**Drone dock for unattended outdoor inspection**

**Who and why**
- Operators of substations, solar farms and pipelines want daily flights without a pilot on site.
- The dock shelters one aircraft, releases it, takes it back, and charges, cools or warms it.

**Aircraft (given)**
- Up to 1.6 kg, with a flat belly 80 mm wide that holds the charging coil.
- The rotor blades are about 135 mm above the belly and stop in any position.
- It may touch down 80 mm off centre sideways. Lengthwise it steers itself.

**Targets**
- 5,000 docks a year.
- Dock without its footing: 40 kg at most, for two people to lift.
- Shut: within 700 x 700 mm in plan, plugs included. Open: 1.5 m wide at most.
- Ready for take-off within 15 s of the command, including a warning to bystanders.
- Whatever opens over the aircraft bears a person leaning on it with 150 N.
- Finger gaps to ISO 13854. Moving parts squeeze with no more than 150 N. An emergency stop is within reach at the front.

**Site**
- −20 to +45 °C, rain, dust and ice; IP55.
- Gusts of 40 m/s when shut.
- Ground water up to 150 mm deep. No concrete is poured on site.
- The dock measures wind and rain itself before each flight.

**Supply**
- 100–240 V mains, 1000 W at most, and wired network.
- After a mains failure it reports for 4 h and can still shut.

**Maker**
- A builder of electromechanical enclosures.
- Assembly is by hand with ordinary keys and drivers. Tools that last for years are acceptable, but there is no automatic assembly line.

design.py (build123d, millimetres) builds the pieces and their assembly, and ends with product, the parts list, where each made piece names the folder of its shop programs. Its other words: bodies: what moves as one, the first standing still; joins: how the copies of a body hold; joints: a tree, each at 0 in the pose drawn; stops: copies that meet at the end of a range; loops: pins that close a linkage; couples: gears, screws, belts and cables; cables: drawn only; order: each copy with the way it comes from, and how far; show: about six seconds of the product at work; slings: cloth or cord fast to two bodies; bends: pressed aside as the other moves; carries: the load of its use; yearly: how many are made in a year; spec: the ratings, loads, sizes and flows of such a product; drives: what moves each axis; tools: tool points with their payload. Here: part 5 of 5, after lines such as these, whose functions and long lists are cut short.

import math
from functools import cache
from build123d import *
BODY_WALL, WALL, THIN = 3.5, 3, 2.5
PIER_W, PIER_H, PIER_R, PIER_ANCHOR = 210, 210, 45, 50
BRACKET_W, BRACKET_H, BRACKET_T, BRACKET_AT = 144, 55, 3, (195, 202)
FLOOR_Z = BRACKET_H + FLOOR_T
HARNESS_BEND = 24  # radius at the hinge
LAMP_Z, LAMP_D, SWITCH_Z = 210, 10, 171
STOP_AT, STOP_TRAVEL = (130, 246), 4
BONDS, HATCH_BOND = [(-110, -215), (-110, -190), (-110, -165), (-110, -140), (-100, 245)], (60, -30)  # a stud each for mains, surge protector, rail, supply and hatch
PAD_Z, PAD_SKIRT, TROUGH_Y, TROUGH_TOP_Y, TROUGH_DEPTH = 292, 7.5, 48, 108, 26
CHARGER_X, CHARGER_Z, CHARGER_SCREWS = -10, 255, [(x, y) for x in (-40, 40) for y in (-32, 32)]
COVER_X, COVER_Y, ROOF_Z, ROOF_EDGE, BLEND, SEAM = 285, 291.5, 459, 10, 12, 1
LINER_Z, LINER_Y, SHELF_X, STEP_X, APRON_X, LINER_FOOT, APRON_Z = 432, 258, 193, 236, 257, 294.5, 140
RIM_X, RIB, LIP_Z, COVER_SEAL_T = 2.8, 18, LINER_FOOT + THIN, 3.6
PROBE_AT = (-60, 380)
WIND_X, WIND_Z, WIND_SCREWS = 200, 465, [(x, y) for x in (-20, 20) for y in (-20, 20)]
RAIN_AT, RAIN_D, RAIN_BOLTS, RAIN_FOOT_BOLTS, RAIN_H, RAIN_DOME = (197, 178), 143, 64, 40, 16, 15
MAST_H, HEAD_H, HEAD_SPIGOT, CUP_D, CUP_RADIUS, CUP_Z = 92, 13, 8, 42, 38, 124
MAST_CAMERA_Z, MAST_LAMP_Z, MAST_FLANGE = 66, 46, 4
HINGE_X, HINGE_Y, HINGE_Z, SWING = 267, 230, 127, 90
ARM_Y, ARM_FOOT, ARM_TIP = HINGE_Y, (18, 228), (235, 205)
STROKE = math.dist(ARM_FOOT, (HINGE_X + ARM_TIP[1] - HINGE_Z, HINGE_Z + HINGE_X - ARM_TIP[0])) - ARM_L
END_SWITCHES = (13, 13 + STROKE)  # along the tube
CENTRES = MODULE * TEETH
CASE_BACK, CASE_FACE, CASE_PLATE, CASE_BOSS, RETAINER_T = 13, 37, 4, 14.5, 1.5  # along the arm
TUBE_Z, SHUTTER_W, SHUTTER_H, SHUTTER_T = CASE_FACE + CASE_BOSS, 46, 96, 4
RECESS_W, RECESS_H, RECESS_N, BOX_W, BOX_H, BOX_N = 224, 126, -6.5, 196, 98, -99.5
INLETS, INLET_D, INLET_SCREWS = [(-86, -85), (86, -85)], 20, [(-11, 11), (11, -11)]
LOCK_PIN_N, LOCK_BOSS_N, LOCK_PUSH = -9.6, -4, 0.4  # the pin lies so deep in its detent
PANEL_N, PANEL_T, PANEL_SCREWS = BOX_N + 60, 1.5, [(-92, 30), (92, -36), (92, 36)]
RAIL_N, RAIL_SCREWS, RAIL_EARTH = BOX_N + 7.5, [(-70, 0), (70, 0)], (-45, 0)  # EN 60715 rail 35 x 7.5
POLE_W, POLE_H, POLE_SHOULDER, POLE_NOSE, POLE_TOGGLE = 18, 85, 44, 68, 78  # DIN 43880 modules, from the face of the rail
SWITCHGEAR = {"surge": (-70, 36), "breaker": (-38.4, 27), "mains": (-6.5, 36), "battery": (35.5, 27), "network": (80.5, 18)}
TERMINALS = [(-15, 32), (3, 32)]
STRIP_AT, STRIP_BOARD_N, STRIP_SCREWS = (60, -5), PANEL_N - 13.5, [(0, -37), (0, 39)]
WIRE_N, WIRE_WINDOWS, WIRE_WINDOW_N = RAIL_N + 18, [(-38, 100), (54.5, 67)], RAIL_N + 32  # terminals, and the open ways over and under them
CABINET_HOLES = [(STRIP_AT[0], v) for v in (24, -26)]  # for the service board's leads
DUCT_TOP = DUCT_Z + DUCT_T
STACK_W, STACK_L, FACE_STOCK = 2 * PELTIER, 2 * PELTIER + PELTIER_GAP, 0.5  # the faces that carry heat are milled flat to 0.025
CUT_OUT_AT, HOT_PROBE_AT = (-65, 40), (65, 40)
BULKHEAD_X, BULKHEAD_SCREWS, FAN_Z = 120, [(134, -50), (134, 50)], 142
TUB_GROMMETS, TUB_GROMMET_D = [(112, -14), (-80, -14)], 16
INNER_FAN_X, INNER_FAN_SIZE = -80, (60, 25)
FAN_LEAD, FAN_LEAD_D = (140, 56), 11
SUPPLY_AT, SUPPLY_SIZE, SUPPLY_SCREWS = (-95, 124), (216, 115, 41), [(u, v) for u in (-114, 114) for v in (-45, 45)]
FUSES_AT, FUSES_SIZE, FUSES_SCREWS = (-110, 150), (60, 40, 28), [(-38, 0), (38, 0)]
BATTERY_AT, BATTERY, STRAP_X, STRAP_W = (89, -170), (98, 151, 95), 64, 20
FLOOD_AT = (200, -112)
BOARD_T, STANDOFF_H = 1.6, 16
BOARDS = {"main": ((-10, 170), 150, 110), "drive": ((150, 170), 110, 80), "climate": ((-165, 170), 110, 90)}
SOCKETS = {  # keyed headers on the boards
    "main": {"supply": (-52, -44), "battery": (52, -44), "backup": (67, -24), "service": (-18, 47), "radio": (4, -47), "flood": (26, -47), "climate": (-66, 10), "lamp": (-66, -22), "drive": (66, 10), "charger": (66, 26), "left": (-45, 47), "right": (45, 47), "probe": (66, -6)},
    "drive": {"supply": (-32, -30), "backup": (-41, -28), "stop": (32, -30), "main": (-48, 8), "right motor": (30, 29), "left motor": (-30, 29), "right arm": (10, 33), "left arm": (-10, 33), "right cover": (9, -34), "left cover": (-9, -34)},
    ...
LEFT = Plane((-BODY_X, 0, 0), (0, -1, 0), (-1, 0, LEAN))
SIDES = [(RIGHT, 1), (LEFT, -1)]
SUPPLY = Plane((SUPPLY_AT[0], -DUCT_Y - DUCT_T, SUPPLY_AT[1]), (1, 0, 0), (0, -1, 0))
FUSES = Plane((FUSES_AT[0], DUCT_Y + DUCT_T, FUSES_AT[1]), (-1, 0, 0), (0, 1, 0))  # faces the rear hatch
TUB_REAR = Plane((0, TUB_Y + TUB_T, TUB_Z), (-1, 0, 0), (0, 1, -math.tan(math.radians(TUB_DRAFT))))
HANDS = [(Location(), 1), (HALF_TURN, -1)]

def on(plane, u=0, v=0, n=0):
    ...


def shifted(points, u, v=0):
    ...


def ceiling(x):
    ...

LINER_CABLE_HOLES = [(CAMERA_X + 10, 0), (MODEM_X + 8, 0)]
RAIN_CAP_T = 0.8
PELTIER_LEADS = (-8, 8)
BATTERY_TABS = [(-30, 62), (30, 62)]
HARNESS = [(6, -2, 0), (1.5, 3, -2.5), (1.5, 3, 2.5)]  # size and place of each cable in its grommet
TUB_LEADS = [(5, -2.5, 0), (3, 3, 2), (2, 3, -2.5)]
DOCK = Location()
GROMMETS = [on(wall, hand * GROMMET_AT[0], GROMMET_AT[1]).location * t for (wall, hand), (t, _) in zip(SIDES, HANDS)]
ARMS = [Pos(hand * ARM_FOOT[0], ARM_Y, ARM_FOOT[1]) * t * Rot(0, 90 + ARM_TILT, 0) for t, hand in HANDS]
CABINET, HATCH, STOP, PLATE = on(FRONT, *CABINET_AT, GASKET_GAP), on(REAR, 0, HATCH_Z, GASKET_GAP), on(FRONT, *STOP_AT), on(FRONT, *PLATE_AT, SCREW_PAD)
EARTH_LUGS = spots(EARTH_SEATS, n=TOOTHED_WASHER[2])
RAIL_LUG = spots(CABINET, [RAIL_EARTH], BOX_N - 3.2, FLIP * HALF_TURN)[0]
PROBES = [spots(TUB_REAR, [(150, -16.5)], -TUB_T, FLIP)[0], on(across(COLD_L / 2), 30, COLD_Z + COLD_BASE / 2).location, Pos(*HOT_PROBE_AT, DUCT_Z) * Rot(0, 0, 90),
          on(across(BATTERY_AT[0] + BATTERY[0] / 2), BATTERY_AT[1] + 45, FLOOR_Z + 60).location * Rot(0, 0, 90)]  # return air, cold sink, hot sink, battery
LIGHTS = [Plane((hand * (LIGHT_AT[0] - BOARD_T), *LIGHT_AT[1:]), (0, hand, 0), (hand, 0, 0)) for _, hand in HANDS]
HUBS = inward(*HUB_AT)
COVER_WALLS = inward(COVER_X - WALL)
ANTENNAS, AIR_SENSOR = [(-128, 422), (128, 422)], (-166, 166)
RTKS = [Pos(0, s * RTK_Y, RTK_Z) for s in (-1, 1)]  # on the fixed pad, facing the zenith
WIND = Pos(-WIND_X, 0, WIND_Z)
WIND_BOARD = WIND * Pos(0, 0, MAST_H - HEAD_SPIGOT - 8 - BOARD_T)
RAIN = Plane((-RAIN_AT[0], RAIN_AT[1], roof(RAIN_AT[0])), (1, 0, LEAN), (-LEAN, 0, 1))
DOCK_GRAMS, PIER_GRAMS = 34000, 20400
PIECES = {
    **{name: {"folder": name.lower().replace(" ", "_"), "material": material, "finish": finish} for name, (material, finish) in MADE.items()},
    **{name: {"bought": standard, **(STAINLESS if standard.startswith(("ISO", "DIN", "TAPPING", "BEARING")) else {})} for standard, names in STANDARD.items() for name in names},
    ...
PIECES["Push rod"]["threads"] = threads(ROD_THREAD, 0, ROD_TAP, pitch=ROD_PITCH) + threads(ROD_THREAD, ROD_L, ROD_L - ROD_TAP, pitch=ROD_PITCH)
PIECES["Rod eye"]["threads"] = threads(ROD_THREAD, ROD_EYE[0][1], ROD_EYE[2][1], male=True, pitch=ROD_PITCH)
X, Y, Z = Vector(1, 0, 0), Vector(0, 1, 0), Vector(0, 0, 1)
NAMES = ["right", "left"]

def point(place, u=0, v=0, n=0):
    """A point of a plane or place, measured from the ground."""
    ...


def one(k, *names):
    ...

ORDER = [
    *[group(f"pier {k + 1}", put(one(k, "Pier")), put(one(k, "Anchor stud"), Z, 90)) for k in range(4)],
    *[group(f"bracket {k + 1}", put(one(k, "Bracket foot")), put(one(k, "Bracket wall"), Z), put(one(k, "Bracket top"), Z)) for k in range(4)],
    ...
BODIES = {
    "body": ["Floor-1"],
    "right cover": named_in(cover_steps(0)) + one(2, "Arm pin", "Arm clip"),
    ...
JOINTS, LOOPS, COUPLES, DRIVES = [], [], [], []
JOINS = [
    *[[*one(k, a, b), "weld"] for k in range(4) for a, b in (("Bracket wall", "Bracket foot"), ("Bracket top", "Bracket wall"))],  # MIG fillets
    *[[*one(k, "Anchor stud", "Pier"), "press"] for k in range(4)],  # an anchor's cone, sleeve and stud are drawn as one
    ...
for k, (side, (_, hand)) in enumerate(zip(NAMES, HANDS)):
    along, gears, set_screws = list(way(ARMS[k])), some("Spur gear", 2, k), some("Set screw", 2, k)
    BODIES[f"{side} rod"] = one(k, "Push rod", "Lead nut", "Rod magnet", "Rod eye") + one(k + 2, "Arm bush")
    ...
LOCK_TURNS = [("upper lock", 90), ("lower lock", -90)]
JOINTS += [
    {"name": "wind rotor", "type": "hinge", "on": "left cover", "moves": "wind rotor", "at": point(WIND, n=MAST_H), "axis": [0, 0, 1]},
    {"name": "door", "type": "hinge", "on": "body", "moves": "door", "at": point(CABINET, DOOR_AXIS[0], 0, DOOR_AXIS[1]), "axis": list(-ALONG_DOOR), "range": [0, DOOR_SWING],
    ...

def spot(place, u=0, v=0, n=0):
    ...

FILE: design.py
def cable(d, colour, *route, hinged=False):
    """A cable along corners that are rounded to four diameters; a name in the route is the body that carries what follows.
    A hinged cable passes to that body in its last bend before the name, which straightens as the cover opens."""
    body, corners = "body", []
    for item in route:
        if isinstance(item, str):
            body = item
        else:
            corners.append((body, Vector(item) + Z * PIER_H))
    legs = [b - a for (_, a), (_, b) in zip(corners, corners[1:])]
    run = [(*corners[0], legs[0])]
    for k, ((body, p), a, b) in enumerate(zip(corners[1:], legs, legs[1:])):
        room = min(a.length * (0.9 if k == 0 else 0.48), b.length * (0.9 if k == len(legs) - 2 else 0.48))
        beyond = corners[k + 2][0] if hinged else body
        back = min(max(4 * d * math.tan(math.radians(a.get_angle(b)) / 2), 2 * d), room) if beyond == body else HARNESS_BEND
        run += [(body, p - a.normalized() * back, a), (beyond, p + b.normalized() * back, b)]
    run.append((*corners[-1], legs[-1]))
    return {"d": d, "finish": f"{colour} rubber", "through": [[body, [round(c, 2) for c in p], [round(c, 3) for c in t.normalized()]] for body, p, t in run]}


def drop(name, socket, height):
    """Down into a header of one of the boards on the floor."""
    x, y = shifted([SOCKETS[name][socket]], *BOARDS[name][0])[0]
    return [(x, y, height), (x, y, BRACKET_H + STANDOFF_H + BOARD_T + 2)]


def terminal(name, row, reach=72, u=0):
    """Through a window of the cabinet into the upper (1) or lower (-1) terminals of a module."""
    return [spot(CABINET, SWITCHGEAR[name][0] + u, row * v, WIRE_N) for v in (reach, 24 if name == "network" else POLE_H / 2 - 8)]


def from_supply(x, height):
    return [(x, SUPPLY.origin.Y - SUPPLY_SIZE[2] / 2, z) for z in (SUPPLY_AT[1] + SUPPLY_SIZE[1] / 2, height)]


def to_lug(k, reach=50):
    return [spot(EARTH_LUGS[k], 0, -v, n) for v, n in ((reach, 8), (21, 3))]


def from_fuses(x, height):
    """Out of the upper or the lower side of the fuse block."""
    return [(FUSES_AT[0] + x, FUSES.origin.Y + 18, z) for z in (FUSES_AT[1] + math.copysign(FUSES_SIZE[1] / 2, height - FUSES_AT[1]), height)]


def out_of_tub(k, lead, inside, outside):
    (u, v), (_, a, b) = TUB_GROMMETS[k], TUB_LEADS[lead]
    return [spot(TUB_REAR, u + a, v + b, n) for n in (-inside, outside)]


def over_duct(x, z=198):
    return [(x, -84, z), (x, 92, z)]


def to_hub(k, socket, n=34, pin=0):
    return [spot(on(HUBS[k], 0, pin), *SOCKETS["cover"][socket], h) for h in (n, BOARD_T + 2)]


def side_cables(k):
    """Motor, encoder and sensor leads of one side, its harness and its two antenna cables, and the leads that both covers have."""
    side, hand, arm = NAMES[k], HANDS[k][1], ARMS[k]
    cover, (_, gy, gz) = f"{side} cover", spot(GROMMETS[k], n=-BODY_WALL)
    p = lambda x, y, z: Vector(hand * x, y, z)
    motor_end = CASE_FACE + CASE_PLATE + 110
    past_hinge = lambda dy, dz, top: [p(200, gy + dy, gz + dz), p(271 - dz, gy + dy, gz + dz), cover, p(271 - dz, gy + dy, top)]
    to_radio = lambda i: [(172 + 8 * i - 12 * hand, y, z) for y, z in ((36, 203), (110 + 2 * i, 203), (110 + 2 * i, 120 + 3 * i))] + [p(140, 122 + 2 * i, 120 + 3 * i)]
    ends = [spot(COVER_WALLS[k], hand * u, v - 12, 1) for u, v in ANTENNAS]
    light = spot(LIGHTS[k], *SOCKETS["light"]["lead"])
    return [
        cable(4, "black", f"{side} arm", spot(arm, CENTRES + 5, 0, motor_end), spot(arm, CENTRES + 5, 0, motor_end + 20), "body", p(180, 222, 135), *drop("drive", f"{side} motor", 135)),
        cable(3, "grey", f"{side} arm", spot(arm, CENTRES - 5, 0, motor_end), spot(arm, CENTRES - 5, 0, motor_end + 30), "body", p(192, 232, 126), *drop("drive", f"{side} arm", 126)),
        *[cable(2, "grey", f"{side} arm", spot(arm, -18, -hand * 10, TUBE_Z + z), spot(arm, -18, -hand * 30, TUBE_Z + z), "body", p(70 + z * 0.5, 190, 144), *drop("drive", f"{side} arm", 144)) for z in END_SWITCHES],
        cable(2.5, "grey", spot(SIDES[k][0], -hand * ARM_Y, SWITCH_Z), p(227, -ARM_Y, SWITCH_Z), p(227, -170, 196), p(227, 96, 196), p(225, 104, 110), *drop("drive", f"{side} cover", 110)),
        cable(6, "black", *drop("main", side, 102)[::-1], p(150, gy - 2, gz), *past_hinge(-2, 0, 275), p(268, 130, 300), p(267, 60, 300), p(267, 60, 360), p(218, 66, 360), *to_hub(k, "harness", 44), hinged=True),
        *[cable(1.5, "black", *to_radio(i), p(170, gy + dy, gz + dz), *past_hinge(dy, dz, 262)[1:], p(274, 193 + 2 * i, 300), p(268, 193 + 2 * i, 400 + 2 * i), (hand * 268, end.Y, 400 + 2 * i), end, hinged=True)
          for i, (end, (_, dy, dz)) in enumerate(zip(ends, HARNESS[1:]))],
        cable(2, "grey", cover, light, light - X * (32 * hand), *to_hub(k, "light")),
    ]


# Supply rails
#   Mains 100-240 V, 10 A: plug, inlet, mains switch, power supply; the surge breaker and surge protector lie across it.
#   The earth wires of mains, surge protector, rail, power supply and hatch each end on a stud of their own in the floor, between a toothed washer and a spring washer.
#   28 V, 36 A, from the power supply in 2 x 6 mm2 through the fuse block: climate board 15 A, charging module 8 A, drive board 4 A at peak, main board 3.5 A.
#   The climate board feeds the Peltier plates (10 A, in 2.5 mm2, through the cut-out on the hot sink), the heater (3.6 A, in 1.5 mm2) and, behind a 1.5 A fuse, both fans;
#   it reads their tachos and the probes of return air, cold sink and hot sink. The main board feeds the heaters of seam and wind gauge behind a 2 A fuse,
#   and enables and reads the charging module.
#   The main board charges the battery from 28 V with 2 A, to 90% in under 6 h; its controller sets the end voltage between 13.0 and 14.4 V by the probe on the battery.
#   15 V, 3 A, from the main board: radio module and both 5 V rails. When mains fail, the battery feeds this rail through its switch, an 8 A fuse and a cut-off against
#   deep discharge, and the rail feeds the drive board through a diode: the covers then move at 40% of their speed. Closing the battery switch starts the dock without mains.
#   5 V, 3 A, from the main board: its controller, service board, flood sensor and side lamp.
#   5 V, 3 A, from a second converter there, behind a fuse for each side: cover boards (cameras, lamps, modem, gauges, status lights), which are coated and have sealed plugs.
#   The drive and climate boards make their own 5 V, for encoders and switches too. The controllers in the body talk over one RS-485 bus, those in the covers over a second;
#   the main board terminates and biases both. The radio module carries video and network.
#   Each motor hangs on a DRV8870 bridge of the drive board, whose limit the controller sets (1.9 A at most); its shunt, encoder, end switches and cover sensor go to that board's controller.
#   The stop button's closed contact lies in the supply of both bridges, from mains or battery. The screws lock themselves, so there are no brakes.
#   The leads of the charging module and the RTK antennas have slack to lift the pad and reach their plugs; the outer fan has a sealed plug in the duct.
#   A cable with several cores is drawn as one, and its keyed plug and its ties are left out
TAB_PLUS, TAB_MINUS = [Vector(*q, FLOOR_Z + BATTERY[2] + 6) for q in shifted(BATTERY_TABS, *BATTERY_AT)]
GROUND = -PIER_H
CABLES = [
    cable(18, "black", spot(CABINET, *INLETS[0], 58), (-185, -410, 102), (-175, -445, 35), (-140, -400, -25), (-30, -330, -10), (0, -200, -20), (0, -90, GROUND + 9), (0, 40, GROUND + 9), (-290, 40, GROUND + 9)),
    cable(16, "black", spot(CABINET, *INLETS[1], 58), (-13, -410, 102), (-25, -455, 40), (-15, -415, -35), (35, -320, 10), (35, -200, -20), (35, -90, GROUND + 8), (35, 62, GROUND + 8), (-290, 62, GROUND + 8)),
    cable(6, "green", *to_lug(0)[::-1], (-45, -170, 20), (-35, -90, GROUND + 3), (-35, 20, GROUND + 3), (-290, 20, GROUND + 3)),
    cable(7, "black", spot(CABINET, *INLETS[0], -22), spot(CABINET, *INLETS[0], WIRE_N), *terminal("mains", -1, 85)),
    cable(3, "green", spot(CABINET, INLETS[0][0], INLETS[0][1] - 6, -22), (-185, -235, 94), *to_lug(1, 60)),
    cable(7, "black", *terminal("mains", 1, 72, 8)[::-1], *from_supply(-50, 258)[::-1]),
    cable(4, "brown", *terminal("mains", 1, 58, -9)[::-1], *terminal("breaker", 1, 58, -6)),
    cable(4, "brown", *terminal("breaker", -1, 58, 6)[::-1], *terminal("surge", -1, 58, 8)),
    cable(3, "green", *terminal("surge", -1, 60, -9)[::-1], (-178, -186, 116), *to_lug(2, 68)),
    *[cable(1.5, colour, spot(CABINET, *at, PANEL_N - 4), spot(CABINET, *at, RAIL_N + POLE_SHOULDER)) for at, colour in zip(TERMINALS, ("brown", "blue"))],
    *[cable(5.5, colour, spot(SUPPLY, -SUPPLY_SIZE[0] / 2, 20, 28 + s), (-232, -102 - s, 144), (-232, -102 - s, 228 + s), (-212, 92, 228 + s), *from_fuses(s - 22, 228 + s)[::-1]) for colour, s in (("red", 0), ("black", 8))],
    cable(7, "red", *from_fuses(-22, 103), *drop("climate", "supply", 103)),
    cable(5, "red", *from_fuses(0, 100), *drop("main", "supply", 100)),
    cable(5, "red", *from_fuses(22, 108), (60, 100, 108), *drop("drive", "supply", 108)),
    *[cable(TUB_LEADS[lead][0], colour, (CHARGER_X + 33, y, CHARGER_Z + 3), (92, y, CHARGER_Z + 3), (100, y - 30, 208), (100, 25, 208), *out_of_tub(1, lead, 50, out), *end)
      for lead, colour, y, out, end in ((0, "red", -20, 27, from_fuses(22, 243)[::-1]), (1, "grey", -12, 50, drop("main", "charger", 200)))],
    *[cable(2.5, "black", spot(place), spot(place, n=-70), (150, s * 185, 275), (150, s * 130, 170), (212, s * 110, 170), (212, s * 90, 203), (212, s * 36, 203)) for place, s in zip(RTKS, (-1, 1))],
    cable(5, "red", *drop("main", "backup", 112)[::-1], *drop("drive", "backup", 112)),
    cable(3, "green", spot(RAIL_LUG, 0, -21, 3), spot(RAIL_LUG, 0, -70, 3), *to_lug(3, 65)),
    cable(3, "green", *from_supply(-62, 202), (-62, BONDS[3][1], 202), *to_lug(4, 48)),
    cable(3, "green", spot(EARTH_LUGS[5], 0, -21, 3), (40, 245, 64), (40, 245, 160), spot(EARTH_LUGS[6], 0, -50, 16), spot(EARTH_LUGS[6], 0, -21, 3)),
    cable(3, "red", TAB_PLUS, TAB_PLUS + Z * 18, (20, -150, 175), (0, -170, 122), *terminal("battery", -1, 65)),
    cable(3, "red", *terminal("battery", 1, 62)[::-1], (-50, -170, 248), (122, -150, 206), *over_duct(122), *drop("main", "battery", 180)),
    cable(3, "black", TAB_MINUS, TAB_MINUS + Z * 39, *over_duct(126), *drop("main", "battery", 170)),
    cable(4, "grey", *[spot(CABINET, *CABINET_HOLES[0], n) for n in (STRIP_BOARD_N, BOX_N - 30)], (124, -140, 212), *over_duct(124, 212), (0, 110, 190), *drop("main", "service", 150)),
    cable(4, "grey", *[spot(CABINET, *CABINET_HOLES[1], n) for n in (STRIP_BOARD_N, BOX_N - 20)], (30, -152, 190), (160, -140, 200), (160, -36, 200)),
    cable(5, "blue", spot(CABINET, *INLETS[1], -22), *terminal("network", -1, 85)),
    cable(5, "blue", *terminal("network", 1)[::-1], (0, -160, 256), (200, -160, 220), (200, -90, 200), (200, -36, 200)),
    cable(5, "yellow", spot(STOP, n=-40), spot(STOP, n=-90), *over_duct(132, 218), *drop("drive", "stop", 190)),
    cable(4, "grey", (152, 36, 198), (152, 100, 198), *drop("main", "radio", 160)),
    cable(2.5, "grey", (FLOOD_AT[0] + 18, FLOOD_AT[1], FLOOR_Z + 14), (FLOOD_AT[0] + 18, FLOOD_AT[1], 198), *over_duct(224), (200, 112, 125), *drop("main", "flood", 125)),
    cable(2.5, "grey", spot(LEFT, 0, LAMP_Z, -14), (-218, 0, LAMP_Z), (-218, 100, LAMP_Z - 12), *drop("main", "lamp", 180)),
    cable(4, "grey", *drop("main", "drive", 98)[::-1], *drop("drive", "main", 98)),
    cable(4, "grey", *drop("main", "climate", 98)[::-1], *drop("climate", "main", 98)),
    cable(3.4, "red", *[(x, y, DUCT_TOP + 1.8) for x, y in ((PELTIER_LEADS[0], STACK_L / 2), (PELTIER_LEADS[0], 70), (CUT_OUT_AT[0], 70), (CUT_OUT_AT[0], CUT_OUT_AT[1] + 10))]),
    cable(3.4, "red", *[(x, y, DUCT_TOP + 1.8) for x, y in ((CUT_OUT_AT[0], CUT_OUT_AT[1] - 10), (CUT_OUT_AT[0], 12), (-155, 12), (-155, 90))], *drop("climate", "peltier", 180)),
    cable(3.4, "black", *[(PELTIER_LEADS[1], y, DUCT_TOP + 1.8) for y in (STACK_L / 2, 108)], *drop("climate", "peltier", 184)),
    cable(5, "white", *out_of_tub(0, 0, 23, 40), *drop("climate", "heater", 225)),
    cable(3, "black", (INNER_FAN_X - 12.5, 20, 253), (INNER_FAN_X - 28, 20, 253), *out_of_tub(0, 1, 12, 40), *drop("climate", "inner fan", 225)),
    cable(3, "black", (FAN_LEAD[0], 40, FAN_Z + 20), (*FAN_LEAD, FAN_Z + 20), (*FAN_LEAD, 206), (FAN_LEAD[0], 104, 206), *drop("climate", "outer fan", 200)),
    cable(2, "grey", spot(PROBES[0], -6, 0, 2), (-132, 50, 240.5), *out_of_tub(0, 2, 17, 40), *drop("climate", "air probe", 220)),
    cable(2, "grey", spot(PROBES[1], n=4), (72, 30, 204), *out_of_tub(1, 2, 22, 40), *drop("climate", "cold probe", 160)),
    cable(2, "grey", spot(PROBES[2], 6, 0, 3), (HOT_PROBE_AT[0], 100, DUCT_TOP + 2), *drop("climate", "hot probe", 150)),
    cable(2, "grey", spot(PROBES[3], 6, 0, 2), spot(PROBES[3], 74, 0, 2), *over_duct(130, 192), *drop("main", "probe", 165)),
    *side_cables(0), *side_cables(1),
    *[cable(3, "black", "right cover", (x, y, ceiling(x)), (x, y, 444), (x + 14, 14, 444), (240, 14, 444), (246, 100, 400), *to_hub(0, socket)) for (x, y), socket in zip(LINER_CABLE_HOLES, ("first", "second"))],
    *[cable(1.5, colour, "right cover", (RIM_X + THIN + 1, 160 - 2 * pin, 445), (232, 160 - 2 * pin, 443), *to_hub(0, "heater", pin=pin)) for pin, colour in ((-1, "red"), (1, "black"))],
    *[cable(1, colour, "left cover", spot(WIND_BOARD, *SOCKETS["wind"]["lead"]) + Y * y, (-WIND_X - 4, y, 475), (-WIND_X - 4, y, 444), (-240, 30 + y, 440), *to_hub(1, "first")) for y, colour in ((-1, "red"), (0, "black"), (1, "yellow"))],
    *[cable(2, "black", "left cover", spot(WIND, x, 0, z), spot(WIND, -1, y, z), (-WIND_X - 1, y, 440), (-236, 30, 434), *to_hub(1, "second")) for x, y, z in ((6, -3, MAST_CAMERA_Z), (8, 3, MAST_LAMP_Z))],
    *[cable(1, "red", "left cover", spot(WIND, -8, y, MAST_H - HEAD_SPIGOT - 1), spot(WIND, -16.3, y, MAST_H - HEAD_SPIGOT - 2), spot(WIND, -16.3, y, 50), (-WIND_X - 6, y, 478), (-WIND_X - 6, y, 442), (-240, 40 + y, 436), *to_hub(1, "heater", pin=y)) for y in (-1, 1)],
    cable(3, "grey", "right cover", spot(COVER_WALLS[0], AIR_SENSOR[0], AIR_SENSOR[1] + 7, 2.5), spot(COVER_WALLS[0], AIR_SENSOR[0], 290, 2.5), (276, 186, 344), (232, 190, 344), *to_hub(0, "third")),
    cable(2, "grey", "left cover", spot(RAIN, n=RAIN_H + RAIN_DOME - RAIN_CAP_T), spot(RAIN, n=-14), (-240, 185, 438), *to_hub(1, "fourth")),
    cable(2, "grey", "left cover", (-SHELF_X - 14, *PROBE_AT), (-246, *PROBE_AT), *to_hub(1, "third")),
]

product = {
    "name": "Drone dock with two side-opening covers",
    "yearly": 5000,
    "pieces": PIECES,
    "bodies": BODIES,
    "joins": JOINS,
    "joints": JOINTS,
    "stops": [{"joint": "stop button", "at": STOP_TRAVEL, "between": ["Stop button-1", "Stop switch-1"]},
              *[{"joint": f"{side} cover", "at": SWING, "between": one(2 * k, "Hinge leaf", "Hinge base")} for k, side in enumerate(NAMES)],
              *[{"joint": f"{name}.turn", "at": end, "between": [f"Lock pin-{k + 1}", "Cabinet-1"]} for k, (name, turn) in enumerate(LOCK_TURNS) for end in (0, turn)],
              *[{"joint": f"{name}.slide", "at": end, "between": pair} for k, (name, _) in enumerate(LOCK_TURNS)
                for end, pair in ((0, [f"Lock pin-{k + 1}", "Cabinet-1"]), (LOCK_PUSH, one(k, "Lock stud", "Lock spring")))]],
    "slings": [["Door stay-1", "body", "door"]],
    "bends": [one(k, "Rod boot", "Rod shutter") for k in range(2)],
    "loops": LOOPS,
    "couples": COUPLES,
    "drives": DRIVES,
    "tools": [{"on": "Landing pad-1", "at": point(DOCK, CHARGER_X, 0, PAD_Z - TROUGH_DEPTH), "payload_kg": 1.6}],
    "cables": CABLES,
    "order": ORDER,
    "carries": [{"on": ["Landing pad-1"], "newtons": 16}],
    "show": [{"move": {"wind rotor": 720}, "seconds": 1, "steady": True}, {"light": True, "seconds": 0.3},
             {"move": {"right rod": STROKE, "left rod": STROKE}, "seconds": 2.5}, {"move": {"wind rotor": 1080}, "seconds": 0.8},
             {"move": {"right rod": 0, "left rod": 0}, "seconds": 2.5}],
    "spec": {"grams": DOCK_GRAMS + 4 * PIER_GRAMS, "size": [2 * COVER_X, None, PIER_H + 610], "volts": 230, "watts": 1000, "ip": 55, "hot": {"Return air heater-1": 110, "Wind gauge heater-1": 60, "Seam heater-1": 60},
             "loads": [{"joint": "right cover", "newtons": 150}]},
}
